**Hand-over after the customer visit: AC servo gearmotor**

The customer builds handling machines and needs one compact powered axis: an AC servo motor with its reducer, bought and bolted on as one unit. They will take 3,000 a year.

**Duty**
- 400 W from their 200 V three-phase amplifier (2.6 A rated, 8 A peak) at 3,000 rpm, with a ratio of 11:1.
- Holds 10 kg at 100 mm from a horizontal axis. Peak output torque is 33.6 N m.
- 2,400 N radial at the output face at full speed. At up to 100 rpm, 1,900 N of thrust acts as well. Output bearing life is 10,000 h in either case.
- Backlash of 3 arcmin at most, and output position readable to 0.01°.
- The machine itself holds the load when power fails.

**Room and surroundings**
- At most 200 mm long, inside a 120 mm square tunnel, leads apart. At most 6.5 kg.
- Air up to 40 °C, no forced cooling, IP55 except at the plugs.

**What it must fit**
- Machine: 105 mm square pad, sharp-edged through-bore 100 H7 and 12 deep, four M8 on a 120 mm circle.
- Tool: six M6 on a 45 mm circle, 24 mm centring plug.
- They exchange motors in the field without losing the reducer's grease. The motor must have the standard 80 mm servo face: pilot 70 x 3, four M6 on a 90 mm circle, shaft 14 h6 x 30.
- Power plug with four ways at 6.35 mm pitch. Signals run on 5 V and one RS-485 pair.

**Price**
Our factory cost should stay under 480 euros.

**Ourselves**
We are a medium-sized drive maker with machining, gear cutting and assembly in house. Around us are the usual foundries, sheet-metal and welding shops, plastics and rubber moulders, forges, sinterers, stampers, extruders, heat treaters, coaters, winders, electronics assemblers and bearing dealers.

The designer's answer:

**1. What the load asks of the motor**

400 W at 3,000 rpm is 1.27 N m. I assume 80 % efficiency through the gears, so the output gets 1.27 x 11 x 0.8 = 11.2 N m at 273 rpm. The payload asks 10 x 9.81 x 0.1 = 9.8 N m. The peak of 33.6 N m needs 3.82 N m from the motor and leaves 24 N m for speeding up.

**2. Everything on one axis, in one gear stage**

A motor beside the reducer needs 80 + 105 = 185 mm, and the tunnel has 120. So motor, gears and output share one line.

One planetary stage gives 181.4 mm overall. A second stage built alike adds a planet row and a plate, 16.2 + 5 mm. That makes 202.6 mm, over the limit, and costs another set of gears.

**3. Three planets that almost touch**

- Eleven to one needs a ring with ten times the sun's teeth: sun 12, planets 54, ring 120, at module 0.6.
- The planets orbit at 19.8 mm, so their centres are 34.3 mm apart. Their tips measure 33.2 mm, which leaves 1.1 mm. Four planets would sit 28 mm apart and collide.
- Twelve teeth would be undercut, so the sun is shifted +0.35 and planets and ring -0.35.
- At peak, each planet takes 3,820 / 3.6 / 3 = 354 N from the sun. That puts about 1,000 MPa on the sun's flanks, so sun and planets are case-hardened 16MnCr5.
- The ring's hollow flanks see only about 320 MPa. It is broached in 42CrMo4 at 30 HRC, and no later quench can warp it.

**4. Backlash against price**

Hobbed and hardened flanks need freedom: 0.024 mm at the sun, 0.030 mm at the ring, 0.01 mm in the needle bearings. At the orbit that is ((0.024 + 0.030) / 2 + 0.01) / 19.8 x 3,438 = 6.4 arcmin. Hardening should swell the teeth and bring it to about 4.7. Honed flanks could run closer, but I left honing out to protect the cost aim. The 3 arcmin is therefore missed. To reach it, flanks and needles together may leave only 19.8 x 3 / 3,438 = 0.017 mm, so sun and planets must be honed and paired with their ring gear. The pins' zone must shrink too; how far, and at what price, has to be worked out.

The carrier is one piece of C45, so both holes of each planet pin are bored in line, within a 0.02 mm zone about the main bearing's seat.

**5. Carrying 2,400 N in 13 mm of length**

Two 50 x 80 x 16 ball bearings side by side would add 19 mm and reach 200.4 mm. One 50 x 80 x 13 cross-roller bearing takes radial load, thrust and tilt.

The load acts 16.5 mm ahead of its middle, so the equivalent load is 2,400 + 2 x 2,400 x 16.5 / 65 = 3.6 kN. With C = 17.3 kN it lasts about 11,000 h at 273 rpm. With thrust as well, the load is 3.6 + 0.45 x 1.9 = 4.5 kN, and it lasts about 15,000 h at 100 rpm.

The nose ring clamps the outer ring and the output flange clamps the inner one. Both stand off 0.2 mm from their neighbours, so the screws load the bearing. Four M5 at 6 N m give about 24 kN. Friction at 26.75 mm radius then carries 24,000 x 0.12 x 0.02675 = 77 N m, over twice the peak, and two dowels back it up.

**6. 1.27 N m inside an 80 mm square**

- The mounting screws hollow the frame's corners to 38.5 mm from the axis. A 72 mm stator leaves 2.5 mm of wall there; a 76 mm one would leave 0.5 mm.
- The rotor is 40.8 mm over its magnets and 32 mm long. Rated torque asks 15 kPa of shear at its surface, which suits a motor without a fan.
- Neighbouring bobbins stand under 0.5 mm apart, too close for a winding needle. So the core is split: coils are wound on bobbins, slid onto a toothed star from outside, and shut in by a yoke ring.
- Each coil has 60 turns of 0.6 mm wire, which carry 9.2 A/mm² at 2.6 A. Copper loss is about 38 W hot.
- Twelve slots and eight poles cog every 15°. Two magnet rows offset by 7.5° cancel most of it.

**7. A motor that comes off without losing grease**

The coupling has its own 6004 bearing and lip seal in the adapter, so the reducer stays closed when the motor leaves. One M4 screw at 4.5 N m clamps the coupling to the plain shaft. It pulls about 5.6 kN and holds 0.12 x 5,600 x 0.014 = 9.4 N m against 3.82. A plugged hole in the adapter reaches it. The sun is pressed into the coupling, and a 625 bearing steadies its tip.

**8. Reading the output from the motor's end**

A 2,048-line glass disc gives 8,192 counts a motor turn and 90,112 an output turn, or 0.004°. A sensor on the output would see the backlash, but would need its own disc and sealed wiring. I left it out for cost, yet the 0.01° can't be held without it: a disc and sensor on the carrier must give at least 360 / 0.01 = 36,000 counts a turn. Their place, sealing, price and way onto the one RS-485 pair, which the motor's encoder already uses, have to be worked out.

**9. Steel where it aligns, aluminium where it fills**

The gear case is C45. At 80 °C an aluminium seat would open 0.05 mm round the main bearing. Ring gear and bearing seats are ground in one holding.

The adapter holds about 280 cm³. In steel it would weigh 1.4 kg more and break the mass limit, so it is 6061.

**10. Leads and water**

Both leads leave on one side, each through a rubber bush squeezed by a clamp. The power cores are soldered to a ring board on the coils. The earth core goes to a lug in the frame. The signal lead plugs into the encoder board. O-rings, lip seals, a gasket under the encoder cover and liquid gasket at the frame's joints close the rest.

**Making, at 3,000 a year**

- Forged, then turned and ground: gear case.
- Turned from bar or tube: adapter, nose ring, output flange, carrier, coupling, shaft, pins, encoder hub.
- Hobbed: sun, planets. Broached: ring gear.
- Die-cast A380: motor flange, rear bracket, encoder cover. They need draft and even walls.
- Extruded 6063: frame, with its screw holes in the die.
- Stamped: all core sheets. Moulded: bobbins, encoder base, lead clamps, bushes.
- Bought: bearings, seals, magnets, disc, screws, connectors.

**Assembly**

1. Put dowels, ring gear, main bearing and nose ring into the gear case.
2. Load the planets into the carrier and press in their pins. Push the carrier in from behind and bolt on the output flange. Fit its seal, grease the gears and close with the adapter.
3. Push in the coupling with sun and bearing, and lock it with its circlip.
4. Wind, close and pot the stator; shrink the frame on. Wire the power lead and set the frame on the rear bracket.
5. Lower in the motor flange with the rotor and drive the tie screws.
6. Fit encoder base, disc, board and cover. A test run stores the disc's angle.
7. Bolt the motor on, tighten the coupling through its hole and plug it. Service reverses this step.

**Check against the brief**

- 400 W, 11:1, 10 kg at 100 mm: met by calculation, 11.2 N m against 9.8. Efficiency to be tested.
- 33.6 N m peak: not shown. 8 A gives at most 1.27 x 8 / 2.6 = 3.9 N m against 3.82, before the core saturates and on the same efficiency. Saturation must be worked out and the efficiency measured before release; if they fall short, the motor needs a longer core.
- Bearing life: met, about 11,000 and 15,000 h against 10,000. Full thrust at full speed would halve the first figure.
- Backlash: missed, 4.7 to 6.4 arcmin.
- Reading to 0.01°: the resolution meets it with 0.004°. The true output position misses it when the load reverses, since about 0.1° of backlash goes unseen.
- Length and tunnel: met, 181.4 mm of 200 and 107 mm of 120.
- Mass: met, reckoned at 5.3 to 5.5 kg of 6.5.
- Interfaces: met as drawn. Machine: pilot 100 x 12, four 9 mm holes on 120. Tool: six M6 on 45, bore 24. Motor: pilot 70 x 3, four M6 on 90, shaft 14 x 30. Power plug: four ways at 6.35.
- Motor exchange: met, since the coupling's bearing and seal stay in the adapter.
- 40 °C air: to be tested. I expect a winding near 120 °C. There is no temperature sensor, so the amplifier must guard it by current.
- IP55: to be tested.
- Cost: not costed, so the 480 euros are still unproven; parts and labour must be priced before release. One gear stage, castings and the forged case serve it; honing and the output sensor work against it.
- There is no brake, so the axis depends on the machine's own holding device.

**Open points**

The model that follows still lacks both changes, and each holds up its release:
- closer flanks and pin bores, for the 3 arcmin
- a reading taken at the output itself, for the 0.01°

design.py (build123d, millimetres) builds the pieces and their assembly, and ends with product, the parts list, where each made piece names the folder of its shop programs. Its other words: bodies: what moves as one, the first standing still; joins: how the copies of a body hold; joints: a tree, each at 0 in the pose drawn; couples: gears, screws, belts and cables; cables: drawn only; order: each copy with the way it comes from, and how far; show: about six seconds of the product at work; stands: false if it is held, hung or bolted down; mounted: what a wall, door or bench holds; planet: wheels on a carrier; in_place: wound, tied or threaded where it sits; yearly: how many are made in a year; spec: the ratings, loads, sizes and flows of such a product; drives: what moves each axis; tools: tool points with their payload; tolerances: datums, sizes and fits that matter, by piece. Part 1 of 3:

FILE: design.py
"""Flat 400 W AC servo motor on an 11:1 planetary reducer with a flange output.

Pieces are built about their own Z, which lies along the product's x; their X points to the far side and their Y up.
Turned outlines are lists of (diameter, z) corners from rear to front; a third number chamfers that corner, or rounds it if negative.
"""
import math

from build123d import *


# ---- Fits and fastener holes
SPIGOT_PLAY, GROUND_PLAY, CLOSE_PLAY = 0.04, 0.03, 0.01
PRESS, PIN_PRESS, BEARING_FIT, SHRINK_FIT, RUBBER_FIT = 0.02, 0.03, 0.01, 0.09, 0.2
PIN_POSITION = 0.02  # the zone in which each planet pin's axis lies, about the main bearing's seat
YOKE_BAND = 0.044  # the yoke's outside, plus or minus
BOND = 0.1
LEAD_IN = 0.5
EDGE = 0.3
ROOT = -0.6  # round root of a loaded shoulder
DRILL_POINT = 140
PITCH = {2.5: 0.45, 3: 0.5, 4: 0.7, 5: 0.8, 6: 1, 10: 1}  # M10 is the fine thread
CLEARANCE = {2.5: 2.9, 3: 3.4, 4: 4.5, 5: 5.5, 6: 7}
COUNTERBORE = {3: 6.5, 4: 7.5, 5: 9.5}
CAP_HEAD = {3: (5.5, 2.5), 4: (7, 3), 5: (8.5, 4), 6: (10, 5)}  # ISO 4762: head, key
PAN_HEAD = {2.5: (5, 2.1), 3: (5.6, 2.4)}  # ISO 7045: head, height
OUTSIDE_DRAFT, INSIDE_DRAFT = 1, 2.5

# ---- Bought bearings, seals (bore, outside, width) and circlips (groove, thickness, radial width)
FRONT_BEARING = (17, 40, 12)  # 6203
REAR_BEARING = (12, 32, 10)  # 6201
INPUT_BEARING = (20, 42, 12)  # 6004
SUN_BEARING = (5, 16, 5)  # 625
# The cross-roller has C = 17.3 kN: 2400 N at the output face leave it 11,000 h at 273 rpm, and with 1900 N of thrust 15,000 h at 100 rpm
MAIN_BEARING, MAIN_SHOULDERS = (50, 80, 13), (57, 73)  # CRBH5013; its seat is h5, its bores H6
NEEDLE_CAGE = (10, 13, 13)  # K10x13x13
THRUST_WASHER = (10, 24, 1)  # AS1024
INPUT_SEAL = (18, 30, 6)
OUTPUT_SEAL = (65, 75, 6)
FRONT_BORE_CLIP = (42.5, 1.75, 3.9)  # DIN 472 for 40
FRONT_SHAFT_CLIP = (16.2, 1, 2.3)  # DIN 471 for 17
INPUT_BORE_CLIP = (44.5, 1.75, 4.1)  # DIN 472 for 42
INPUT_SHAFT_CLIP = (19, 1.2, 2.6)  # DIN 471 for 20
CLIP_PLAY = 0.1
FRONT_SEAT, REAR_SEAT, INPUT_SEAT = (size[0] + BEARING_FIT for size in (FRONT_BEARING, REAR_BEARING, INPUT_BEARING))
SUN_JOURNAL, SUN_FLOAT = SUN_BEARING[0] - BEARING_FIT, 0.5  # the sun slides in its tip bearing; the input bearing locates it
SPRING_WASHER, M3_WASHER, EARTH_WASHER, SEALING_WASHER = 1.6, 0.5, 0.4, 1

# ---- Motor housing
SQUARE = 80
MOTOR_PCD, MOTOR_PILOT, MOTOR_PILOT_LENGTH = 90, 70, 3  # 80 mm servo flange: four M6, pilot 70
FLUTE_RADIUS, FLUTE_EDGE = 6.5, 2
EAR = (35, 20)  # place of a cover screw; the tie screws mirror it
FLANGE_EAR, FLANGE_LENGTH, FLANGE_CORNERS, FLANGE_FLUTE = 8, 11, 106, 7.3
FRAME_LENGTH = 51
BRACKET_LENGTH = 6
COVER_LENGTH, COVER_EDGE, COVER_RECESS, COVER_RECESS_RADIUS = 18, 1.5, 3.5, 4
LABEL, LABEL_CORNER, LABEL_X = (20, 35, 0.1), 1, -37
GASKET, GASKET_GAP = 0.5, 0.4
COVER_SPIGOT, COVER_BORE, COVER_FLAT, COVER_WALL, COVER_TOP = 70, 70.4, 39.5, 2.5, 2
FLANGE_SPIGOT, FLANGE_HUB, FLANGE_HUB_LENGTH, FLANGE_RECESS, FLANGE_WEB = 2.5, 47, 15.5, 66, 3.5
RIBS, RIB_WIDTH, RIB_HEIGHT = 8, 3, 8
POCKET_RADIUS, POCKET_WIDTH, POCKET_DEPTH, POCKET_ARCS = 38.2, 2.8, 5.5, ((19, 51), (70, 73))
BRACKET_SPIGOT, BRACKET_PAD, BRACKET_WEB, BRACKET_RECESS = 3, 2, 4.5, 69.2
BRACKET_HUB, BRACKET_HUB_LENGTH, BRACKET_HOLE = 38, 5, 26
TIE_SINK = 7.5  # the tie screws go in from the mounting face, so that the cover gasket has an unbroken seat
WAVE_ROOM = 1

# ---- Stator and rotor: 12 slots, 8 poles
# 60 turns of 0.6 wire give 1.27 N m at 2.6 A with warm magnets: 9.2 A/mm2, 1.34 ohms a phase cold, 38 W of copper loss hot
SHEET, SHEETS, STACK_FRONT_X = 0.5, 64, -20
STACK = SHEET * SHEETS
SLOTS, POLES = 12, 8
STATOR, STATOR_BORE, YOKE_FLAT = 72, 42, 31.7
KEY, KEY_HEIGHT, KEY_PLAY, KEY_ANGLE = 4, 1.3, 0.3, 195  # a lug on the yoke, in a groove of the frame
BRIDGE, SHOE, TOOTH_WIDTH, TOOTH_TIP, SHEET_CORNER = 0.5, 9, 5.6, 32.3, 0.25
BOBBIN_WALL, BOBBIN_FOOT, BOBBIN_HEAD = 0.8, 21.9, 31.5
BOBBIN_FOOT_SIZE, BOBBIN_HEAD_SIZE = (11.4, 38.4), (16, 42.4)
COIL_BUILD, WIRE = (2, 4.3), 0.6
LINER, LINER_LENGTH, LINER_FOOT, LINER_WING = 0.13, 38, 23, 3.7
POTTING_BORE, POTTING_REAR, POTTING_FRONT, POTTING_SKIN = 42.2, 67.6, 69, 0.6
CORE_WAY, CORE_WAY_DEPTH = 32.4, 2.5  # a step in the resin, down which the phase cores run
TERMINAL, TERMINAL_RADIUS, TERMINAL_SPACING, TERMINAL_SINK, TERMINAL_LENGTH = 1, 32, 6, 3, 6.3
TERMINAL_BLOCK = (2.6, 9, 4.5)
BOARD = 1.6
RING_BOARD, RING_BOARD_HOLE, RING_BOARD_NOTCH, RING_BOARD_GAP, TERMINAL_HOLE = 67, 43, (29, 7), 0.7, 1.3
PHASE_RADIUS, PHASE_ANGLES, PHASE_HOLE = 23.3, (-13, 0, 13), 1.1
ROTOR_CORE, ROTOR_SEAT, ROTOR, WRAP = 34, 18, 40.8, 0.15
MAGNET_SPAN, MAGNET_EDGE, MAGNET_SKEW, ROTOR_RIB = 41, 2.8, 7.5, 1
MOTOR_SHAFT, MOTOR_SHAFT_END, SHAFT_COLLAR, SHAFT_SHOULDER = 14, 30, 21, 16  # shaft end 14 h6 x 30

# ---- Encoder
ENCODER_SEAT, ENCODER_SEAT_LENGTH = 8, 7
HUB, HUB_RIM, HUB_END = 14, 18, 2.5
DISC, DISC_BORE, DISC_THICK, TRACK_RADIUS = 33.2, 12, 1, 14.5
BASE, BASE_HOLE, BASE_THICK, BASE_LIP, BASE_PLAY, EMITTER_PLAY = 38, 20, 2, 1.5, 0.05, 0.2
POST, POST_HEIGHT, POST_RADIUS, POST_ANGLES = 6.5, 10, 26, (60, 180, 300)
PEG, PEG_POST, PEG_HEIGHT, PEG_ANGLES = 2, 3.5, 1.4, (30, 150)  # they set the board, and with it the sensor, over the tracks
EMITTER, EMITTER_HEIGHT, EMITTER_SEAT, OPTICS_ANGLE = 4.7, 4.3, 1.5, 90
ENCODER_BOARD, ENCODER_BOARD_FLAT, ENCODER_BOARD_HOLE, BOARD_SCREW_HOLE = 61, 25, 9, 2.7
EMITTER_PADS = [(-1.8, 24), (1.8, 24)]
SOCKET, SOCKET_RADIUS = (4.1, 9.5, 4.25), 22  # JST GH, five ways, side entry
SOCKET_PITCH = 1.25

# ---- Leads
POWER_LEAD, SIGNAL_LEAD, POWER_CORE, SIGNAL_CORE = 7, 6, 1.5, 1
POWER_X, POWER_HOLE, SIGNAL_HOLE = -53.5, 8, 9  # the signal plug goes in through its hole
CLAMP_SCREWS, CLAMP_WIDTH, CLAMP_FOOT, CLAMP_HEIGHT = 28, 15, 4, 8.5
CLAMP_THREAD = 4.3  # blind, so that no water passes the bush
BUSH, BUSH_TIP, BUSH_HEIGHT, BUSH_SQUEEZE = 12, 11.2, 6.5, 1
EARTH_POCKET, EARTH_SINK, EARTH_SLOT, EARTH_SLOT_LENGTH, LUG_THICK, LUG_LENGTH = 7, 6.5, 5, 16, 0.8, 12
PLUG_PITCH, PLUG_LENGTH, PLUG_BODY, PLUG_SILO = 6.35, 25, (8, 27.4, 15), 5.4  # Universal Mate-N-Lok, four ways
PLUG_LATCHES, PLUG_WINGS, PLUG_PIN_SINK = 38.5, (15.5, 13), 5
PLUG_FACE, PLUG_WAY, PLUG_ROW = Vector(119.5, -66, 100), Vector(-8, -21, 8), Vector(-7, 7, 18)
SLEEVE_ENDS = Vector(124.5, 0, 64), Vector(130, -21, 77)
FOIL_ENDS = Vector(170.5, -24, 114), Vector(180.5, -28, 115)
CONTACT_LENGTH = 20
CONTACT_ENDS = [(Vector(193, -32, 110.5), Vector(213, -33, 109)), (Vector(185.5, -32, 101), Vector(201, -33, 89)),
                (Vector(189, -30, 100.5), Vector(206, -31, 90.5)), (Vector(191, -34, 102.5), Vector(208, -35, 93))]

# ---- Reducer housing
ADAPTER_RING, ADAPTER_RING_LENGTH, ADAPTER_SLOPE, BARREL, ADAPTER_LENGTH = 107, 16, 3, 101, 44.5
CASE_BAND, CASE_SQUARE, CASE_FLANGE, CASE_CORNERS = 8.5, 105, 12, 139
CASE_PILOT, CASE_PILOT_LENGTH, CASE_PCD, CASE_HOLE = 100, 12, 120, 9  # 105 mm gearhead flange: four M8, pilot h7
NOSE, NOSE_LENGTH, NOSE_CHAMFER = 96, 16, 1.5
UNDERCUT = (0.4, 2)  # depth and width at the pilot's root, so that the flange seats on a sharp-edged bore
JOINT_GAP = 0.2  # adapter, nose ring and output flange stand off, so that their screws clamp the ring gear and both rings of the main bearing
RING_SEAT, ADAPTER_SPIGOT, GEAR_ROOM, CASE_BORE, CASE_WEB = 95, 5, 74, 79, 4
CASE_O_RING, NOSE_O_RING, O_RING_SQUEEZE = 1.5, 1, 0.8
BOLT_PCD, BOLT_ANGLES, BOLT_SINK = 87, range(30, 360, 60), 17.5
NOSE_PCD, NOSE_ANGLES, NOSE_SCREW_SINK = 87, range(0, 360, 45), 3.3
DOWEL, DOWEL_LENGTH, DOWEL_PLAY, DOWEL_ANGLES = 4, 10, 0.1, (0, 180)
DOWEL_SINK = 0.5  # the ring gear's dowels end under its face, on which the adapter seats
ACCESS_X, ACCESS_FACE, ACCESS_SPOT, ACCESS_THREAD, ACCESS_PLUG = 10, 51, 11, 10, 8

# ---- Gear train: one planetary stage
MODULE, PRESSURE_ANGLE, SHIFT, THINNING, RING_THINNING = 0.6, 20, 0.35, 0.012, 0.018
TOOTH_LEAD, SUN_LEAD = 0.4, 0.8  # chamfers on the ends of the teeth
SUN_TEETH, PLANET_TEETH = 12, 54
RING_TEETH = SUN_TEETH + 2 * PLANET_TEETH
RATIO = 1 + RING_TEETH / SUN_TEETH
ORBIT = MODULE * (SUN_TEETH + PLANET_TEETH) / 2
PLANET_ANGLES = (0, 120, 240)
PLANET_WIDTH, PLANET_PLAY, NEEDLE_PLAY, PIN, PIN_LENGTH, PIN_SINK = 14, 0.2, 0.01, 10, 26.5, 5.5
SUN_WIDTH, SUN_NECK, SUN_NECK_LENGTH, SUN_SHOULDER, SUN_NECK_ROOT = 15, 6, 7.5, 1.5, 1
SUN_SHANK, SUN_SHANK_LENGTH, SUN_KNURL, SUN_KNURL_LENGTH = 9, 9, 9.06, 3  # the ground part centres it, the knurl drives it
RING_FLANGE, RING_TUBE, RING_LENGTH = 4, 78, 14.5
CAGE, CAGE_PLATE, CAGE_FRONT_PLATE, CAGE_HOLE, CAGE_VENT, CAP_WIDTH = 65, 5, 7.5, 20, 13, 7
CAGE_WINDOW, WINDOW_CORNER, WINDOW_FLOOR, RING_LAND = 40, 6.5, 4, 0.5
CAGE_PCD, CAGE_SCREW_ANGLES, CAGE_SCREW_SINK = 38, (60, 120, 240, 300), 5.3
OUTPUT, OUTPUT_LENGTH, OUTPUT_PROUD, OUTPUT_PCD, OUTPUT_ANGLES = 65, 10, 2, 45, range(30, 360, 60)  # output face: six M6 on PCD 45
OUTPUT_BORE, OUTPUT_BORE_DEPTH = 24, 8  # centring bore 24 H7
OUTPUT_SPIGOT, OUTPUT_SPIGOT_LENGTH, OUTPUT_HOLE = 28, 4, 20
COUPLING, COUPLING_LENGTH, COUPLING_HUB, COUPLING_SHOULDER, COUPLING_VENT = 29, 37, 13.5, 25, 6  # the input bearing's circlip passes over the hub
CLAMP_OFFSET, CLAMP_SEAT, SLIT, SLIT_Z, SLIT_SAW, SLIT_SAW_CENTRE = 10.5, 5, 1.2, 11, 40, (13, -8)
BALANCE_FLAT, BALANCE_LENGTH, BALANCE_ANGLE = 12, 12, 265  # a flat on the hub balances the slits and the clamp screw's seat

# ---- Stations along x; 0 is the motor's mounting face
AXIS_HEIGHT = ADAPTER_RING / 2
FRAME_X = -FLANGE_LENGTH - FRAME_LENGTH
BRACKET_BACK_X = FRAME_X - BRACKET_LENGTH
COVER_X = BRACKET_BACK_X - GASKET_GAP
BASE_X = BRACKET_BACK_X - BRACKET_PAD
REAR_BEARING_X = BRACKET_BACK_X + WAVE_ROOM
STACK_X = STACK_FRONT_X - STACK
COIL_X = STACK_X + STACK / 2
BOBBIN_BACK_X = COIL_X - BOBBIN_HEAD_SIZE[1] / 2
RING_BOARD_X = BOBBIN_BACK_X - RING_BOARD_GAP - BOARD
TERMINAL_X = BOBBIN_BACK_X + TERMINAL_SINK - TERMINAL_LENGTH
ENCODER_BOARD_X = BASE_X - POST_HEIGHT - BOARD
SIGNAL_X = ENCODER_BOARD_X + BOARD + SOCKET[2] / 2
SHAFT_BACK_X = -77
DISC_X = SHAFT_BACK_X - DISC_THICK
COUPLING_X, INPUT_BEARING_X, INPUT_SEAL_X = 4.5, 20, 35.5
RING_X = ADAPTER_LENGTH + ADAPTER_SPIGOT
CASE_LENGTH = CASE_BAND + CASE_FLANGE + CASE_PILOT_LENGTH
NOSE_X = ADAPTER_LENGTH + CASE_LENGTH
OUTPUT_X = NOSE_X + NOSE_LENGTH + OUTPUT_PROUD
OUTPUT_BACK_X = OUTPUT_X - OUTPUT_LENGTH
OUTPUT_SEAL_X = NOSE_X + NOSE_LENGTH - OUTPUT_SEAL[2] - LEAD_IN
MAIN_BEARING_X = OUTPUT_BACK_X - MAIN_BEARING[2]
CARRIER_X = MAIN_BEARING_X - CAGE_FRONT_PLATE
CAGE_END_X = OUTPUT_BACK_X - JOINT_GAP
CAP_X = OUTPUT_BACK_X - OUTPUT_SPIGOT_LENGTH - LEAD_IN - CAP_WIDTH
CAGE_POSTS = PLANET_WIDTH + 2 * THRUST_WASHER[2] + PLANET_PLAY
CAGE_X = CARRIER_X - CAGE_POSTS - CAGE_PLATE
PLANET_X = CARRIER_X - (CAGE_POSTS + PLANET_WIDTH) / 2
SUN_BEARING_X = CARRIER_X + 1
SUN_TEETH_Z = SUN_SHANK_LENGTH + SUN_NECK_LENGTH
SUN_X = SUN_BEARING_X - SUN_SHOULDER - SUN_WIDTH - SUN_TEETH_Z


def polar(radius, angle):
    return radius * math.cos(math.radians(angle)), radius * math.sin(math.radians(angle))


def circle_of(pcd, angles):
    return [polar(pcd / 2, angle) for angle in angles]


def pinwheel(x, y):
    return [(x, y), (-y, x), (-x, -y), (y, -x)]


def stepped(z, *steps):
    """An outline from z on, through steps of (diameter, end z, chamfer at its start, chamfer at its end)."""
    corners = []
    for d, end, first, last in steps:
        corners += [(d, z, first), (d, end, last)]
        z = end
    return corners


# ---- Hole patterns
CORNER_ANGLES = range(45, 360, 90)
MOTOR_HOLES, CASE_HOLES = circle_of(MOTOR_PCD, CORNER_ANGLES), circle_of(CASE_PCD, CORNER_ANGLES)
COVER_HOLES, TIE_HOLES = pinwheel(*EAR), pinwheel(EAR[0], -EAR[1])
EARTH_HOLE = COVER_HOLES[1]
FRAME_HOLES = [spot for spot in TIE_HOLES + COVER_HOLES if spot != EARTH_HOLE]
POST_HOLES, PEG_HOLES = circle_of(2 * POST_RADIUS, POST_ANGLES), circle_of(2 * POST_RADIUS, PEG_ANGLES)
BOLT_HOLES, DOWEL_HOLES = circle_of(BOLT_PCD, BOLT_ANGLES), circle_of(BOLT_PCD, DOWEL_ANGLES)
NOSE_HOLES, OUTPUT_HOLES = circle_of(NOSE_PCD, NOSE_ANGLES), circle_of(OUTPUT_PCD, OUTPUT_ANGLES)
PIN_HOLES = circle_of(2 * ORBIT, PLANET_ANGLES)
CAGE_HOLES, CAGE_DOWEL_HOLES = circle_of(CAGE_PCD, CAGE_SCREW_ANGLES), circle_of(CAGE_PCD, DOWEL_ANGLES)
SLOT_ANGLES = [k * 360 / SLOTS for k in range(SLOTS)]
TOOTH_ANGLES = [angle + 180 / SLOTS for angle in SLOT_ANGLES]
TERMINAL_HOLES = [tuple(Vector(TERMINAL_RADIUS, side * TERMINAL_SPACING / 2).rotate(Axis.Z, angle))[:2]
                  for angle in TOOTH_ANGLES for side in (-1, 1)]
PHASE_PADS = circle_of(2 * PHASE_RADIUS, PHASE_ANGLES)
MOTOR_THREAD, BOLT_THREAD, NOSE_THREAD, CAGE_THREAD, EARTH_THREAD, HUB_THREAD = 13, 10, 8.5, 8.5, 6, 7
DOWEL_DEPTH = DOWEL_LENGTH - RING_FLANGE

# ---- Turned outlines
FLANGE_OUTSIDE = stepped(-FLANGE_LENGTH - FLANGE_SPIGOT, (MOTOR_PILOT - SPIGOT_PLAY, MOTOR_PILOT_LENGTH, LEAD_IN, LEAD_IN))
FLANGE_INSIDE = stepped(-FLANGE_HUB_LENGTH, (FRONT_BEARING[1], 0, LEAD_IN, 0), (34, MOTOR_PILOT_LENGTH, EDGE, 0))
FRAME_INSIDE = stepped(0, (STATOR, STACK_X + STACK - FRAME_X, LEAD_IN, 0), (MOTOR_PILOT, FRAME_LENGTH, 0, LEAD_IN))
BRACKET_OUTSIDE = stepped(-BRACKET_LENGTH - BRACKET_PAD, (COVER_SPIGOT, -1, LEAD_IN, 0), (STATOR - SPIGOT_PLAY, BRACKET_SPIGOT, 0, EDGE),
                          (BRACKET_HUB + 4, BRACKET_HUB_LENGTH, 0, 0))
BRACKET_INSIDE = stepped(-BRACKET_LENGTH - BRACKET_PAD, (BRACKET_HOLE, -BRACKET_LENGTH, EDGE, 0), (REAR_BEARING[1], BRACKET_HUB_LENGTH, 0, LEAD_IN))
SHAFT_OUTSIDE = stepped(
    SHAFT_BACK_X, (ENCODER_SEAT - PRESS, REAR_BEARING_X - 1, LEAD_IN, 0), (REAR_SEAT, REAR_BEARING_X + REAR_BEARING[2], LEAD_IN, 0),
    (SHAFT_SHOULDER, STACK_X - 1, EDGE, 0), (ROTOR_SEAT + 2 * PRESS, STACK_X + STACK, LEAD_IN, 0), (SHAFT_COLLAR, -FRONT_BEARING[2], EDGE, EDGE),
    (FRONT_SEAT, MOTOR_PILOT_LENGTH, 0, LEAD_IN), (MOTOR_SHAFT, MOTOR_SHAFT_END, 0, 1))
HUB_OUTSIDE = stepped(-HUB_END, (DISC_BORE - BOND, 0, EDGE, 0), (HUB_RIM, 1.5, 0, EDGE), (HUB, ENCODER_SEAT_LENGTH, 0, EDGE))
HUB_INSIDE = stepped(-HUB_END, (CLEARANCE[3], 0, 0, 0), (ENCODER_SEAT, ENCODER_SEAT_LENGTH, 0, EDGE))
ADAPTER_OUTSIDE = [(ADAPTER_RING, 0, LEAD_IN), (ADAPTER_RING, ADAPTER_RING_LENGTH, 0), *stepped(
    ADAPTER_RING_LENGTH + ADAPTER_SLOPE, (BARREL, ADAPTER_LENGTH - JOINT_GAP, 0, EDGE), (RING_SEAT - SPIGOT_PLAY, RING_X, 0, LEAD_IN))]
ADAPTER_INSIDE = stepped(
    0, (MOTOR_PILOT, MOTOR_PILOT_LENGTH + 0.5, LEAD_IN, 0), (60, INPUT_BEARING_X - 4, 0, 0), (INPUT_BEARING[1], INPUT_BEARING_X + INPUT_BEARING[2], LEAD_IN, 0),
    (36, INPUT_SEAL_X - 1.5, EDGE, 0), (24, INPUT_SEAL_X, 0, 0), (INPUT_SEAL[1], INPUT_SEAL_X + INPUT_SEAL[2], 0, LEAD_IN), (GEAR_ROOM, RING_X, 0, EDGE))
CASE_OUTSIDE = stepped(0, (BARREL, CASE_BAND, EDGE, ROOT), (CASE_CORNERS, CASE_BAND + CASE_FLANGE, EDGE, EDGE), (CASE_PILOT - GROUND_PLAY, CASE_LENGTH, 0, 1.2))
CASE_INSIDE = stepped(
    0, (RING_SEAT + 2 * O_RING_SQUEEZE * CASE_O_RING, 2, EDGE, 0), (RING_SEAT, ADAPTER_SPIGOT + RING_FLANGE, EDGE, 0),
    (CASE_BORE, MAIN_BEARING_X - CASE_WEB - ADAPTER_LENGTH, EDGE, 0), (MAIN_SHOULDERS[1], MAIN_BEARING_X - ADAPTER_LENGTH, 0, EDGE), (MAIN_BEARING[1], CASE_LENGTH, 0, EDGE))
PILOT_GROOVE = (CASE_PILOT - 2 * UNDERCUT[0], CASE_PILOT, CASE_BAND + CASE_FLANGE, CASE_BAND + CASE_FLANGE + UNDERCUT[1])
NOSE_OUTSIDE = stepped(JOINT_GAP, (NOSE, NOSE_LENGTH, EDGE, NOSE_CHAMFER))
NOSE_INSIDE = stepped(
    JOINT_GAP, (MAIN_BEARING[1] + 2.6 * NOSE_O_RING, O_RING_SQUEEZE * NOSE_O_RING, 0, 0), (MAIN_BEARING[1], OUTPUT_BACK_X - NOSE_X, EDGE, 0),
    (MAIN_SHOULDERS[1], OUTPUT_SEAL_X - NOSE_X, EDGE, 0), (OUTPUT_SEAL[1], NOSE_LENGTH, 0, LEAD_IN))
RING_BORE = MODULE * (RING_TEETH - 2 - 2 * SHIFT)
RING_OUTSIDE = stepped(0, (RING_SEAT - CLOSE_PLAY, RING_FLANGE, EDGE, LEAD_IN), (RING_TUBE, RING_LENGTH, ROOT, EDGE))
RING_INSIDE = stepped(0, (RING_BORE, RING_LENGTH, TOOTH_LEAD, 0))
OUTPUT_OUTSIDE = stepped(-OUTPUT_SPIGOT_LENGTH, (OUTPUT_SPIGOT - CLOSE_PLAY, 0, LEAD_IN, 0), (MAIN_SHOULDERS[0], RING_LAND, 0, 0), (OUTPUT, OUTPUT_LENGTH, EDGE, 1))
OUTPUT_INSIDE = stepped(-OUTPUT_SPIGOT_LENGTH, (OUTPUT_HOLE, OUTPUT_LENGTH - OUTPUT_BORE_DEPTH, EDGE, 0), (OUTPUT_BORE, OUTPUT_LENGTH, 0, LEAD_IN))
CAGE_LENGTH, CAGE_SHOULDER_Z, SUN_SEAT = CAGE_END_X - CAGE_X, MAIN_BEARING_X - CAGE_X, SUN_BEARING[1] - BEARING_FIT
CAGE_OUTSIDE = stepped(0, (CAGE, CAGE_SHOULDER_Z - RING_LAND, LEAD_IN, EDGE), (MAIN_SHOULDERS[0], CAGE_SHOULDER_Z, 0, 0), (MAIN_BEARING[0], CAGE_LENGTH, 0, LEAD_IN))
CAGE_INSIDE = stepped(0, (CAGE_HOLE, CARRIER_X - CAGE_X, LEAD_IN, 0), (SUN_SEAT, SUN_BEARING_X + SUN_BEARING[2] - CAGE_X, LEAD_IN, 0), (CAGE_VENT, CAP_X - CAGE_X, 0, 0),
                      (OUTPUT_BORE, CAP_X + CAP_WIDTH - CAGE_X, 0, LEAD_IN), (OUTPUT_SPIGOT, CAGE_LENGTH, 0, LEAD_IN))
COUPLING_SEAT_Z = INPUT_BEARING_X - COUPLING_X
COUPLING_OUTSIDE = stepped(0, (COUPLING, COUPLING_HUB, LEAD_IN, EDGE), (COUPLING_SHOULDER, COUPLING_SEAT_Z, 0, EDGE),
                           (INPUT_SEAT, COUPLING_SEAT_Z + INPUT_BEARING[2] + 3, 0, LEAD_IN),
                           (INPUT_SEAL[0], COUPLING_LENGTH, 0, 0.6))
COUPLING_INSIDE = stepped(0, (MOTOR_SHAFT + PRESS, MOTOR_SHAFT_END + 1 - COUPLING_X, LEAD_IN, 0), (COUPLING_VENT, SUN_X - COUPLING_X, 0, 0),
                          (SUN_SHANK, COUPLING_LENGTH, 0, EDGE))
SUN_TIP, PLANET_TIP = MODULE * (SUN_TEETH + 2 + 2 * SHIFT), MODULE * (PLANET_TEETH + 2 - 2 * SHIFT)
SUN_OUTSIDE = stepped(0, (SUN_SHANK + PRESS, SUN_SHANK_LENGTH - SUN_KNURL_LENGTH, LEAD_IN, 0), (SUN_KNURL, SUN_SHANK_LENGTH, 0, 0),
                      (SUN_NECK, SUN_TEETH_Z, -SUN_NECK_ROOT, 0), (SUN_TIP, SUN_TEETH_Z + SUN_WIDTH, 0, SUN_LEAD),
                      (SUN_NECK, SUN_BEARING_X - SUN_X - SUN_FLOAT, 0, 0), (SUN_JOURNAL, SUN_BEARING_X + SUN_BEARING[2] - SUN_X, 0, LEAD_IN))
PLANET_OUTSIDE = stepped(0, (PLANET_TIP, PLANET_WIDTH, TOOTH_LEAD, TOOTH_LEAD))
PLANET_INSIDE = stepped(0, (NEEDLE_CAGE[1] + NEEDLE_PLAY, PLANET_WIDTH, EDGE, EDGE))
PIN_OUTSIDE = stepped(0, (PIN, PIN_LENGTH, LEAD_IN, LEAD_IN))


def groove(clip, seat, z, toward):
    """A circlip's groove (floor, seat, from z, to z) beside the face at z, on the side given by toward."""
    return (clip[0], seat, *sorted((z, z + toward * (clip[1] + CLIP_PLAY))))


FLANGE_GROOVE = groove(FRONT_BORE_CLIP, FRONT_BEARING[1], -FRONT_BEARING[2], -1)
SHAFT_GROOVE = groove(FRONT_SHAFT_CLIP, FRONT_SEAT, 0, 1)
ADAPTER_GROOVE = groove(INPUT_BORE_CLIP, INPUT_BEARING[1], INPUT_BEARING_X, -1)
COUPLING_GROOVE = groove(INPUT_SHAFT_CLIP, INPUT_SEAT, COUPLING_SEAT_Z + INPUT_BEARING[2], 1)


# ---- Sketches that several pieces share
def chamfered(corners):
    """The corners of a closed outline, each broken one replaced by two."""
    points = []
    for before, (d, z, *size), after in zip([corners[-1], *corners], corners, [*corners[1:], corners[0]]):
        if not any(size):
            points.append((d, z))
            continue
        for other in (before, after):
            share = abs(size[0]) / math.hypot((other[0] - d) / 2, other[1] - z)
            points.append((d + (other[0] - d) * share, z + (other[1] - z) * share))
    return points


def closed(outside, inside=None):
    return chamfered([*outside, *(inside[::-1] if inside else [(0, outside[-1][1]), (0, outside[0][1])])])


def half_section(outside, inside=None):
    rounded = [corner for corner in outside if sum(corner[2:]) < 0]
    with BuildSketch(Plane.XZ) as section:
        Polygon(*[(d / 2, z) for d, z in closed([corner[:2] if corner in rounded else corner for corner in outside], inside)], align=None)
        for d, z, radius in rounded:
            fillet(section.vertices().sort_by_distance((d / 2, z))[0], -radius)
    return section.sketch


def bore_section(inside):
    """What a bore takes out of a piece that isn't round outside."""
    mouth = max(corner[0] for corner in inside) + 4
    ends = [(mouth, inside[0][1]), (mouth, inside[-1][1])]
    return half_section(closed(ends, inside)[:1:-1])


def ring_section(d0, d1, z0, z1):
    return half_section([(max(d0, d1), z0), (max(d0, d1), z1)], [(min(d0, d1), z0), (min(d0, d1), z1)])


def recess_section(inner, outer, floor, top, radius):
    """A drafted, round-cornered recess between two diameters, which it has at its top."""
    slope, past = math.tan(math.radians(INSIDE_DRAFT)), top + math.copysign(1, top - floor)
    lean = abs(top - floor) * slope
    with BuildSketch(Plane.XZ) as section:
        Polygon((inner / 2 - slope, past), (inner / 2 + lean, floor), (outer / 2 - lean, floor), (outer / 2 + slope, past), align=None)
        fillet(section.vertices().filter_by(lambda corner: abs(corner.Y - floor) < 0.01), radius)
    return section.sketch


def fluted_square(flute=FLUTE_RADIUS):
    """The motor's section: a square whose corners are hollowed round the mounting screws."""
    with BuildSketch() as outline:
        Rectangle(SQUARE, SQUARE)
        with PolarLocations(MOTOR_PCD / 2 + (SQUARE / 4 - flute) * math.sqrt(2), 4, 45, rotate=False):
            RectangleRounded(SQUARE / 2, SQUARE / 2, flute, mode=Mode.SUBTRACT)
        fillet(outline.vertices().filter_by(lambda corner: max(abs(corner.X), abs(corner.Y)) > SQUARE / 2 - 0.01), FLUTE_EDGE)
    return outline.sketch


def tooth_flank(teeth, shift, thinning, root, tip):
    """(radius, half angle) of an involute tooth from root to tip."""
    angle = math.radians(PRESSURE_ANGLE)
    base = MODULE * teeth / 2 * math.cos(angle)
    at_base = (math.pi / 2 + 2 * shift * math.tan(angle) - thinning / MODULE) / teeth + math.tan(angle) - angle
    first, last = (math.sqrt(max((d / 2 / base) ** 2 - 1, 0)) for d in (root, tip))
    rolls = [math.sqrt(first ** 2 + (last ** 2 - first ** 2) * k / 5) for k in range(6)]
    return [(base * math.hypot(1, roll), math.degrees(at_base - roll + math.atan(roll))) for roll in rolls]


def gear_outline(teeth, shift, thinning, root, tip, turn=0):
    flank, step, edges = tooth_flank(teeth, shift, thinning, root, tip), 360 / teeth, []
    foot = flank[0][1]
    for middle in (turn + k * step for k in range(teeth)):
        rise, fall = ([polar(radius, middle + side * half) for radius, half in flank] for side in (-1, 1))
        edges += [Edge.make_spline([Vector(point) for point in side]) for side in (rise, fall)]
        edges.append(Edge.make_three_point_arc(rise[-1], polar(tip / 2, middle), fall[-1]))
        edges.append(Edge.make_three_point_arc(*(polar(root / 2, middle + angle) for angle in (foot, step / 2, step - foot))))
        if flank[0][0] > root / 2 + 0.01:
            edges += [Edge.make_line(polar(root / 2, middle - foot), rise[0]), Edge.make_line(polar(root / 2, middle + foot), fall[0])]
    return Face(Wire(edges))


SUN_GEAR = (SUN_TEETH, SHIFT, THINNING, SUN_TIP - 4.5 * MODULE, SUN_TIP)
PLANET_GEAR = (PLANET_TEETH, -SHIFT, THINNING, PLANET_TIP - 4.5 * MODULE, PLANET_TIP)
RING_GAPS = (RING_TEETH, -SHIFT, -RING_THINNING, RING_BORE, RING_BORE + 4.5 * MODULE)


def tooth_lead(tip, z, size, way, outward=1):
    """The section that a chamfer takes off the tooth ends at z; the teeth run from there along way, and point outward (1) or inward (-1)."""
    return half_section([(tip - 2 * outward * (size + 0.5), z - way * 0.5), (tip + outward, z - way * 0.5)], [(tip + outward, z + way * (size + 0.5))])


def drill_depth(size, thread):
    return thread + 2.5 * PITCH[size]


def drill_tip(d):
    return d / 2 / math.tan(math.radians(DRILL_POINT / 2))


def tapped_hole(size, thread):
    """A blind tapped hole from z = 0 down, with the tap drill's run-on and point."""
    core, depth = size - PITCH[size], drill_depth(size, thread)
    with BuildPart() as hole:
        revolve(half_section([(core, -depth), (core, -thread), (size, -thread), (size, 0)], [(0, -depth - drill_tip(core)), (0, 0)]))
    return hole.part


def facing_back(z):
    """A rear face, for holes that are drilled toward the front."""
    return Plane((0, 0, z), x_dir=(1, 0, 0), z_dir=(0, 0, -1))


def from_back(points):
    return [(x, -y) for x, y in points]


def far_side(x, z, y=0):
    """A face on the far side; its own x runs along the piece's Y."""
    return Plane((x, y, z), x_dir=(0, 1, 0), z_dir=(1, 0, 0))


# ---- Motor
def flange_plate():
    with BuildSketch() as plate:
        Rectangle(SQUARE, SQUARE)
        Circle(FLANGE_CORNERS / 2, mode=Mode.INTERSECT)
        fillet(plate.vertices(), FLUTE_EDGE)
    return plate.sketch


def face_pockets():
    """They core out the heavy corners behind the mounting face."""
    with BuildPart() as pockets:
        with BuildSketch(Plane.XY.offset(-POCKET_DEPTH)):
            for first, last in POCKET_ARCS:
                with BuildLine(mode=Mode.PRIVATE):
                    middle = CenterArc((0, 0), POCKET_RADIUS, first, last - first)
                with PolarLocations(0, 4):
                    SlotArc(middle, POCKET_WIDTH)
        extrude(amount=POCKET_DEPTH + 1, taper=-INSIDE_DRAFT - 1)
        fillet(pockets.edges().group_by(Axis.Z)[0], 0.8)
    return pockets.part


def flange_recess():
    """The hollow between hub and spigot, with its ribs."""
    floor, top = MOTOR_PILOT_LENGTH - FLANGE_WEB, -FLANGE_HUB_LENGTH - 1
    lean = 2 * (floor - top) * math.tan(math.radians(INSIDE_DRAFT))
    with BuildPart() as recess:
        revolve(half_section([(FLANGE_RECESS, top), (FLANGE_RECESS - lean, floor)], [(FLANGE_HUB, top), (FLANGE_HUB + lean, floor)]))
        with BuildSketch(Plane.XY.offset(floor)):
            with PolarLocations((FLANGE_HUB + FLANGE_RECESS) / 4, RIBS, 180 / RIBS):
                Rectangle((FLANGE_RECESS - FLANGE_HUB) / 2 + 2, RIB_WIDTH)
        extrude(amount=-RIB_HEIGHT, taper=INSIDE_DRAFT, mode=Mode.SUBTRACT)
        fillet(recess.edges().filter_by_position(Axis.Z, floor - RIB_HEIGHT - 0.01, floor + 0.01).filter_by(lambda edge: edge.bounding_box().min.Z > top + 1), 1)
    return recess.part


def flange_body(outside=FLANGE_OUTSIDE, stock=0):
    """The motor flange before its bore and holes; the casting has stock on its rear faces."""
    with BuildPart() as body:
        extrude(flange_plate(), amount=-FLANGE_EAR, taper=OUTSIDE_DRAFT)
        extrude(fluted_square(FLANGE_FLUTE), amount=-FLANGE_LENGTH - stock, taper=OUTSIDE_DRAFT)
        revolve(half_section(outside))
        revolve(ring_section(0, FLANGE_HUB + 4, -FLANGE_HUB_LENGTH - stock, 0))
        add([flange_recess(), face_pockets()], mode=Mode.SUBTRACT)
    return body.part


def make_motor_flange():
    with BuildPart() as flange:
        add(flange_body())
        revolve(bore_section(FLANGE_INSIDE), mode=Mode.SUBTRACT)
        revolve(ring_section(*FLANGE_GROOVE), mode=Mode.SUBTRACT)
        with Locations(*MOTOR_HOLES):
            Hole(CLEARANCE[6] / 2)
        with Locations(*TIE_HOLES):
            CounterBoreHole(CLEARANCE[4] / 2, COUNTERBORE[4] / 2, TIE_SINK)
    return flange.part


def frame_section(bore):
    """The extrusion, with the groove for the yoke's lug."""
    reach = STATOR / 2 + KEY_HEIGHT + KEY_PLAY
    with BuildSketch() as section:
        add(fluted_square())
        Circle(bore / 2, mode=Mode.SUBTRACT)
        with PolarLocations(reach / 2, 1, KEY_ANGLE):
            RectangleRounded(reach, KEY + KEY_PLAY, LEAD_IN, mode=Mode.SUBTRACT)
        with Locations(*FRAME_HOLES):
            Circle(CLEARANCE[4] / 2, mode=Mode.SUBTRACT)
    return section.sketch


def make_frame():
    with BuildPart() as frame:
        extrude(frame_section(MOTOR_PILOT - 1), amount=FRAME_LENGTH)
        revolve(bore_section(FRAME_INSIDE), mode=Mode.SUBTRACT)
        with BuildSketch():
            with Locations(EARTH_HOLE):
                Circle(EARTH_POCKET / 2)
                SlotCenterPoint((EARTH_SLOT_LENGTH / 2, 0), (EARTH_SLOT_LENGTH, 0), EARTH_SLOT)
        extrude(amount=EARTH_SINK, mode=Mode.SUBTRACT)
        with Locations(facing_back(EARTH_SINK)), Locations(*from_back([EARTH_HOLE])):
            add(tapped_hole(3, EARTH_THREAD), mode=Mode.SUBTRACT)
        with Locations(far_side(SQUARE / 2, POWER_X - FRAME_X)):
            Hole(POWER_HOLE / 2, SQUARE / 4)
            with GridLocations(CLAMP_SCREWS, 0, 2, 1):
                add(tapped_hole(3, CLAMP_THREAD), mode=Mode.SUBTRACT)
    return frame.part


def bracket_body(outside=BRACKET_OUTSIDE, stock=0):
    """The rear bracket before its bore and holes; the casting has stock on both faces."""
    back = -BRACKET_LENGTH - BRACKET_PAD
    with BuildPart() as body:
        extrude(fluted_square(), amount=-BRACKET_LENGTH - stock, taper=OUTSIDE_DRAFT)
        if stock:
            extrude(fluted_square(), amount=stock)
        revolve(half_section(outside))
        revolve(recess_section(BRACKET_HUB, BRACKET_RECESS, back + BRACKET_WEB, BRACKET_HUB_LENGTH, 2), mode=Mode.SUBTRACT)
    return body.part


def make_rear_bracket():
    with BuildPart() as bracket:
        add(bracket_body())
        revolve(bore_section(BRACKET_INSIDE), mode=Mode.SUBTRACT)
        with Locations(*TIE_HOLES):
            Hole(4 / 2)
        with Locations(*COVER_HOLES):
            Hole(3 / 2)
        with Locations(*POST_HOLES):
            Hole(2.5 / 2)
    return bracket.part


def cover_hollow():
    """The cover's inside at its rim: a round bore with a bay along each side, cut short on the far one, which carries the lead clamp."""
    reach = SQUARE / 2 - COVER_WALL
    start, end = -MOTOR_HOLES[0][0] + FLUTE_RADIUS + COVER_WALL, EAR[1] - COVER_RECESS_RADIUS - COVER_WALL
    with BuildSketch() as hollow:
        Circle(COVER_BORE / 2)
        for turn in (0, 90, 180, 270):
            stop = end if turn else -CLAMP_SCREWS / 2 - 3
            with Locations(Rot(Z=turn) * Pos(reach / 2, (start + stop) / 2)):
                RectangleRounded(reach, stop - start, 2)
    return hollow.sketch


def cover_body():
    """The encoder cover before its flat and holes."""
    with BuildPart() as body:
        extrude(fluted_square(), amount=-COVER_LENGTH, taper=OUTSIDE_DRAFT)
        fillet(body.faces().sort_by(Axis.Z)[0].edges(), COVER_EDGE)
        with BuildSketch(Plane.XY.offset(COVER_RECESS - COVER_LENGTH)):
            for turn in (0, 90, 180, 270):
                with Locations(Rot(Z=turn) * Pos(EAR[0] - COVER_RECESS_RADIUS, EAR[1] - COVER_RECESS_RADIUS)):
                    RectangleRounded(SQUARE / 4, SQUARE / 4, COVER_RECESS_RADIUS, align=Align.MIN)
        extrude(amount=-COVER_RECESS, taper=-INSIDE_DRAFT, mode=Mode.SUBTRACT)
        extrude(cover_hollow(), amount=COVER_TOP - COVER_LENGTH, taper=INSIDE_DRAFT, mode=Mode.SUBTRACT)
        fillet(body.edges().filter_by_position(Axis.Z, COVER_TOP - COVER_LENGTH - 0.01, COVER_TOP - COVER_LENGTH + 0.01), 0.8)
    return body.part


def make_encoder_cover():
    with BuildPart() as cover:
        add(cover_body())
        split(bisect_by=Plane.YZ.offset(COVER_FLAT), keep=Keep.BOTTOM)
        with Locations(*COVER_HOLES):
            Hole(CLEARANCE[3] / 2)
        with Locations(far_side(COVER_FLAT, SIGNAL_X - COVER_X)):
            Hole(SIGNAL_HOLE / 2, SQUARE / 4)
            with GridLocations(CLAMP_SCREWS, 0, 2, 1):
                add(tapped_hole(3, CLAMP_THREAD), mode=Mode.SUBTRACT)
    return cover.part


def make_cover_gasket():
    with BuildPart() as gasket:
        with BuildSketch():
            add(fluted_square())
            Circle(COVER_BORE / 2, mode=Mode.SUBTRACT)
            with Locations(*COVER_HOLES):
                Circle(CLEARANCE[3] / 2, mode=Mode.SUBTRACT)
        extrude(amount=GASKET)
    return gasket.part


def make_label():
    with BuildPart() as label:
        with BuildSketch():
            RectangleRounded(*LABEL[:2], LABEL_CORNER)
        extrude(amount=LABEL[2])
    return label.part


def make_star_sheet():
    """Thin bridges join the shoes, on which the bobbins sit."""
    with BuildPart() as sheet:
        with BuildSketch() as star:
            Circle(STATOR_BORE / 2 + BRIDGE)
            with PolarLocations(TOOTH_TIP / 2, SLOTS, TOOTH_ANGLES[0]):
                Rectangle(TOOTH_TIP, TOOTH_WIDTH)
            with PolarLocations(BOBBIN_FOOT / 2, SLOTS, TOOTH_ANGLES[0]):
                Rectangle(BOBBIN_FOOT, SHOE)
            fillet(star.vertices(), SHEET_CORNER)
            Circle(STATOR_BORE / 2, mode=Mode.SUBTRACT)
        extrude(amount=SHEET)
    return sheet.part


def make_yoke_sheet():
    """The frame is shrunk on at 150 C, over retaining compound, and keeps 0.025 of its mean grip at 100 C; the lug clocks the stator and bars it from turning."""
    reach = TOOTH_TIP + BOND / 2
    with BuildPart() as sheet:
        with BuildSketch() as yoke:
            Circle((STATOR + SHRINK_FIT) / 2)
            with PolarLocations(STATOR / 2, 1, KEY_ANGLE):
                RectangleRounded(2 * KEY_HEIGHT, KEY, LEAD_IN)
            RegularPolygon(YOKE_FLAT, SLOTS, major_radius=False, mode=Mode.SUBTRACT)
            with PolarLocations(reach / 2, SLOTS, TOOTH_ANGLES[0]):
                Rectangle(reach, TOOTH_WIDTH + BOND, mode=Mode.SUBTRACT)
            fillet(yoke.faces()[0].inner_wires()[0].vertices(), SHEET_CORNER)
        extrude(amount=SHEET)
    return sheet.part


BOBBIN_WINDOW = (TOOTH_WIDTH + 0.2, STACK + 0.2)
BOBBIN_BARREL = tuple(size + 2 * BOBBIN_WALL for size in BOBBIN_WINDOW)


def make_bobbin():
    """X runs out along the tooth, from the motor's axis."""
    back = -BOBBIN_HEAD_SIZE[1] / 2
    with BuildPart() as bobbin:
        with BuildSketch(Plane.YZ.offset(BOBBIN_FOOT)):
            RectangleRounded(*BOBBIN_BARREL, BOBBIN_WALL)
        extrude(amount=BOBBIN_HEAD - BOBBIN_FOOT)
        for x, size in ((BOBBIN_FOOT, BOBBIN_FOOT_SIZE), (BOBBIN_HEAD - BOBBIN_WALL, BOBBIN_HEAD_SIZE)):
            with BuildSketch(Plane.YZ.offset(x)):
                RectangleRounded(*size, 2)
            extrude(amount=BOBBIN_WALL)
        with Locations((BOBBIN_HEAD - BOBBIN_WALL, 0, back)):
            Box(*TERMINAL_BLOCK, align=(Align.MIN, Align.CENTER, Align.MIN))
        with BuildSketch(Plane.YZ.offset(BOBBIN_FOOT)):
            Rectangle(*BOBBIN_WINDOW)
        extrude(amount=BOBBIN_HEAD - BOBBIN_FOOT, taper=-0.5, mode=Mode.SUBTRACT)
        with Locations(facing_back(back)), Locations((TERMINAL_RADIUS, 0)), GridLocations(0, TERMINAL_SPACING, 1, 2):
            Hole(TERMINAL / 2, TERMINAL_SINK)
    return bobbin.part

def make_coil():
    """60 turns, with both ends wrapped round the terminal pins."""
    inner, outer = BOBBIN_FOOT + BOBBIN_WALL, BOBBIN_HEAD - BOBBIN_WALL
    tail = -BOBBIN_HEAD_SIZE[1] / 2 - WIRE
    with BuildPart() as coil:
        for x, build in zip((inner, outer), COIL_BUILD):
            with BuildSketch(Plane.YZ.offset(x)):
                RectangleRounded(*(size + 2 * build for size in BOBBIN_BARREL), BOBBIN_WALL + build)
        loft()
        with BuildSketch(Plane.YZ):
            RectangleRounded(*BOBBIN_BARREL, BOBBIN_WALL)
        extrude(amount=BOBBIN_HEAD, mode=Mode.SUBTRACT)
        with Locations((outer - 2 * WIRE, 0, tail)), GridLocations(0, TERMINAL_SPACING, 1, 2):
            Box(WIRE, WIRE, 4 * WIRE, align=(Align.MIN, Align.CENTER, Align.MIN))
            Box(4 * WIRE, WIRE, WIRE, align=(Align.MIN, Align.CENTER, Align.MIN))
        with BuildSketch(Plane.XY.offset(tail)):
            with Locations((TERMINAL_RADIUS, 0)), GridLocations(0, TERMINAL_SPACING, 1, 2):
                Circle(TERMINAL / 2 + WIRE)
        extrude(amount=WIRE)
        with Locations((TERMINAL_RADIUS, 0)), GridLocations(0, TERMINAL_SPACING, 1, 2):
            Hole(TERMINAL / 2)
    return coil.part


def slot_liner():
    """Folded double between two coils, with a wing behind each bobbin's head; X runs out along the slot."""
    half = math.pi / SLOTS
    with BuildPart() as liner:
        with BuildSketch():
            RegularPolygon(BOBBIN_HEAD + LINER, SLOTS, major_radius=False)
            RegularPolygon(BOBBIN_HEAD, SLOTS, major_radius=False, mode=Mode.SUBTRACT)
            Rectangle(STATOR, 2 * LINER_WING, align=(Align.MIN, Align.CENTER), mode=Mode.INTERSECT)
            with Locations((LINER_FOOT, 0)):
                Rectangle(BOBBIN_HEAD / math.cos(half) - LINER_FOOT, 2 * LINER, align=(Align.MIN, Align.CENTER))
        extrude(amount=LINER_LENGTH / 2, both=True)
    return liner.part


def potting():
    """Resin cast under vacuum round the winding and its board, with a window for the phase cores. It also fills the fine gaps in the slots"""
    back, front, stack = TERMINAL_X - COIL_X - POTTING_SKIN, BOBBIN_HEAD_SIZE[1] / 2 + POTTING_SKIN, STACK / 2
    board = RING_BOARD_X - COIL_X
    with BuildPart() as resin:
        revolve(half_section(stepped(back, (POTTING_REAR, -stack, EDGE, 0), (2 * BOBBIN_FOOT + 1, stack, 0, 0), (POTTING_FRONT, front, 0, LEAD_IN)),
                             stepped(back, (POTTING_BORE, BOBBIN_FOOT_SIZE[1] / 2 + POTTING_SKIN, 0, 0), (FLANGE_HUB + 2, front, 0, 0))))
        with Locations((0, 0, board)):
            add(make_connection_board(), mode=Mode.SUBTRACT)
            with Locations((RING_BOARD_NOTCH[0] - 1, 0, BOARD + EDGE)):
                Box(STATOR / 4, RING_BOARD_NOTCH[1] + 0.4, STATOR / 4, align=(Align.MIN, Align.CENTER, Align.MAX), mode=Mode.SUBTRACT)
            with Locations((CORE_WAY, 0, BOARD + CORE_WAY_DEPTH)):
                Box(STATOR / 4, RING_BOARD_NOTCH[1] + 0.4, STATOR / 4, align=(Align.MIN, Align.CENTER, Align.MAX), mode=Mode.SUBTRACT)
            Box(RING_BOARD_NOTCH[0], 2 * PHASE_PADS[2][1] + 3, STATOR / 4, align=(Align.MIN, Align.CENTER, Align.MAX), mode=Mode.SUBTRACT)
            with Locations(*PHASE_PADS):
                Cylinder(PHASE_HOLE / 2, 2 * BOARD, mode=Mode.SUBTRACT)
        extrude(make_star_sheet().faces().sort_by(Axis.Z)[0], amount=stack, both=True, mode=Mode.SUBTRACT)
        with PolarLocations(0, SLOTS, TOOTH_ANGLES[0]):
            add(make_bobbin(), mode=Mode.SUBTRACT)
            add(make_coil(), mode=Mode.SUBTRACT)
        with PolarLocations(0, SLOTS):
            add(slot_liner(), mode=Mode.SUBTRACT)
        with Locations((0, 0, TERMINAL_X - COIL_X)), Locations(*TERMINAL_HOLES):
            Cylinder(TERMINAL_HOLE / 2, TERMINAL_LENGTH - TERMINAL_SINK, align=(Align.CENTER, Align.CENTER, Align.MIN), mode=Mode.SUBTRACT)
    return resin.solids().sort_by(SortBy.VOLUME)[-1]


def make_connection_board():
    with BuildPart() as board:
        with BuildSketch():
            Circle(RING_BOARD / 2)
            Circle(RING_BOARD_HOLE / 2, mode=Mode.SUBTRACT)
            with Locations((RING_BOARD_NOTCH[0], 0)):
                RectangleRounded(RING_BOARD / 4, RING_BOARD_NOTCH[1], 1, align=(Align.MIN, Align.CENTER), mode=Mode.SUBTRACT)
            with Locations(*TERMINAL_HOLES):
                Circle(TERMINAL_HOLE / 2, mode=Mode.SUBTRACT)
            with Locations(*PHASE_PADS):
                Circle(PHASE_HOLE / 2, mode=Mode.SUBTRACT)
        extrude(amount=BOARD)
    return board.part


def make_motor_shaft():
    with BuildPart() as shaft:
        revolve(half_section(SHAFT_OUTSIDE))
        revolve(ring_section(*SHAFT_GROOVE), mode=Mode.SUBTRACT)
        with Locations(facing_back(SHAFT_BACK_X)):
            add(tapped_hole(3, HUB_THREAD), mode=Mode.SUBTRACT)
    return shaft.part


def make_rotor_sheet():
    """Its ribs space the magnets and take their torque."""
    with BuildPart() as sheet:
        with BuildSketch() as core:
            Circle((ROTOR_CORE - BOND) / 2)
            with PolarLocations(ROTOR_CORE / 2, POLES, 180 / POLES):
                Rectangle(2 * ROTOR_RIB, ROTOR_RIB)
            fillet(core.vertices().filter_by(lambda corner: Vector(corner).length > ROTOR_CORE / 2), SHEET_CORNER)
            Circle(ROTOR_SEAT / 2, mode=Mode.SUBTRACT)
        extrude(amount=SHEET)
    return sheet.part


def make_magnet():
    """A lightly crowned segment, whose full edges make up for the flux that the stator's bridges take."""
    seat, edge, half = ROTOR_CORE / 2, ROTOR_CORE / 2 + MAGNET_EDGE, MAGNET_SPAN / 2
    with BuildPart() as magnet:
        with BuildSketch():
            with BuildLine():
                ThreePointArc(polar(seat, -half), (seat, 0), polar(seat, half))
                Line(polar(seat, half), polar(edge, half))
                ThreePointArc(polar(edge, half), (ROTOR / 2, 0), polar(edge, -half))
                Line(polar(edge, -half), polar(seat, -half))
            make_face()
        extrude(amount=STACK / 2)
    return magnet.part


# ---- Encoder and leads
def make_encoder_hub():
    with BuildPart() as hub:
        revolve(half_section(HUB_OUTSIDE, HUB_INSIDE))
    return hub.part


def make_encoder_base():
    """Stands on z = 0 and rises toward -z; its lip centres it in the rear bracket."""
    optics = polar(TRACK_RADIUS, OPTICS_ANGLE)
    with BuildPart() as base:
        with BuildSketch():
            Circle(BASE / 2)
            for angle in POST_ANGLES:
                with Locations(Rot(Z=angle)):
                    SlotCenterPoint((POST_RADIUS / 2, 0), (POST_RADIUS, 0), POST + 2)
            for angle in PEG_ANGLES:
                with Locations(Rot(Z=angle)):
                    SlotCenterPoint((POST_RADIUS / 2, 0), (POST_RADIUS, 0), PEG_POST + 2)
        extrude(amount=-BASE_THICK)
        with BuildSketch():
            Circle((BRACKET_HOLE - BASE_PLAY) / 2)
        extrude(amount=BASE_LIP)
        with BuildSketch():
            with Locations(*POST_HOLES):
                Circle(POST / 2)
            with Locations(*PEG_HOLES):
                Circle(PEG_POST / 2)
        extrude(amount=-POST_HEIGHT, taper=OUTSIDE_DRAFT)
        with BuildSketch(Plane.XY.offset(-POST_HEIGHT)):
            with Locations(*PEG_HOLES):
                Circle((PEG - BASE_PLAY) / 2)
        extrude(amount=-PEG_HEIGHT)
        chamfer(base.edges().group_by(Axis.Z)[0] + base.edges().group_by(Axis.Z)[-1], EDGE)
        with BuildSketch():
            with Locations(optics):
                Circle(EMITTER / 2 + 1.6)
        extrude(amount=-EMITTER_SEAT - 3, taper=OUTSIDE_DRAFT)
        fillet([wire.edge() for wire in base.faces().filter_by(Plane.XY).sort_by_distance((0, 0, -BASE_THICK))[0].inner_wires()], 0.5)
        revolve(half_section([(BASE_HOLE + 0.1, -BASE_THICK), (BASE_HOLE, BASE_LIP)]), mode=Mode.SUBTRACT)
        with BuildSketch(Plane.XY.offset(-EMITTER_SEAT)):
            with Locations(optics):
                Circle((EMITTER + EMITTER_PLAY) / 2)
                Rectangle(3, BASE / 4, align=(Align.CENTER, Align.MIN))
        extrude(amount=-POST_HEIGHT, mode=Mode.SUBTRACT)
        with BuildSketch(Plane.XY.offset(-POST_HEIGHT)):
            with Locations(*POST_HOLES):
                Circle(CLEARANCE[2.5] / 2 + 0.1)
        extrude(amount=POST_HEIGHT, taper=0.6, mode=Mode.SUBTRACT)
    return base.part


def make_encoder_board():
    """Its parts face the disc."""
    with BuildPart() as board:
        with BuildSketch():
            Circle(ENCODER_BOARD / 2)
            split(bisect_by=Plane.YZ.offset(ENCODER_BOARD_FLAT), keep=Keep.BOTTOM)
            Circle(ENCODER_BOARD_HOLE / 2, mode=Mode.SUBTRACT)
            with Locations(*POST_HOLES):
                Circle(BOARD_SCREW_HOLE / 2, mode=Mode.SUBTRACT)
            with Locations(*PEG_HOLES):
                Circle(PEG / 2, mode=Mode.SUBTRACT)
        extrude(amount=BOARD)
    return board.part


def make_lead_clamp():
    with BuildPart() as clamp:
        with BuildSketch():
            Circle(CLAMP_WIDTH / 2 + 0.5)
            SlotCenterToCenter(CLAMP_SCREWS, 9)
        extrude(amount=CLAMP_FOOT)
        revolve(half_section([(CLAMP_WIDTH, 0), (CLAMP_WIDTH - BUSH + BUSH_TIP, CLAMP_HEIGHT, 1)]))
        revolve(half_section([(BUSH + 0.6, 0), (BUSH_TIP, BUSH_HEIGHT), (POWER_LEAD + 0.4, BUSH_HEIGHT), (POWER_LEAD + 1, CLAMP_HEIGHT)]), mode=Mode.SUBTRACT)
        with GridLocations(CLAMP_SCREWS, 0, 2, 1):
            Hole(CLEARANCE[3] / 2)
    return clamp.part


def bush(lead):
    """Higher than its pocket, so that the clamp squeezes it onto the jacket."""
    height = BUSH_HEIGHT + BUSH_SQUEEZE
    with BuildPart() as ring:
        revolve(half_section([(BUSH, 0), (BUSH_TIP, height)], [(lead, 0), (lead, height)]))
    return ring.part


def make_power_bush():
    return bush(POWER_LEAD)


def make_signal_bush():
    return bush(SIGNAL_LEAD)


# ---- Reducer
def make_adapter():
    with BuildPart() as adapter:
        revolve(half_section(ADAPTER_OUTSIDE, ADAPTER_INSIDE))
        revolve(ring_section(*ADAPTER_GROOVE), mode=Mode.SUBTRACT)
        with Locations(facing_back(0)):
            with Locations(*MOTOR_HOLES):
                add(tapped_hole(6, MOTOR_THREAD), mode=Mode.SUBTRACT)
            with Locations(*BOLT_HOLES):
                CounterBoreHole(CLEARANCE[5] / 2, COUNTERBORE[5] / 2, BOLT_SINK)
        with Locations(far_side(ACCESS_FACE, ACCESS_X, CLAMP_OFFSET)):
            Cylinder(ACCESS_SPOT / 2, ACCESS_SPOT, align=(Align.CENTER, Align.CENTER, Align.MIN), mode=Mode.SUBTRACT)
            Hole(10 / 2, ACCESS_THREAD)
            Hole((10 - PITCH[10]) / 2, ACCESS_FACE / 2 + 2)
    return adapter.part


def make_gear_case():
    """It centres both the ring gear and the main bearing, in seats that are ground in one holding."""
    with BuildPart() as case:
        revolve(half_section(CASE_OUTSIDE, CASE_INSIDE))
        revolve(ring_section(*PILOT_GROOVE), mode=Mode.SUBTRACT)
        Box(CASE_SQUARE, CASE_SQUARE, 2 * CASE_LENGTH, mode=Mode.INTERSECT)
        with Locations(*CASE_HOLES):
            Hole(CASE_HOLE / 2)
        with Locations(facing_back(ADAPTER_SPIGOT + RING_FLANGE)):
            with Locations(*BOLT_HOLES):
                add(tapped_hole(5, BOLT_THREAD), mode=Mode.SUBTRACT)
            with Locations(*DOWEL_HOLES):
                Hole(DOWEL / 2, DOWEL_DEPTH + DOWEL_SINK)
        with Locations((0, 0, CASE_LENGTH)), Locations(*NOSE_HOLES):
            add(tapped_hole(3, NOSE_THREAD), mode=Mode.SUBTRACT)
    return case.part
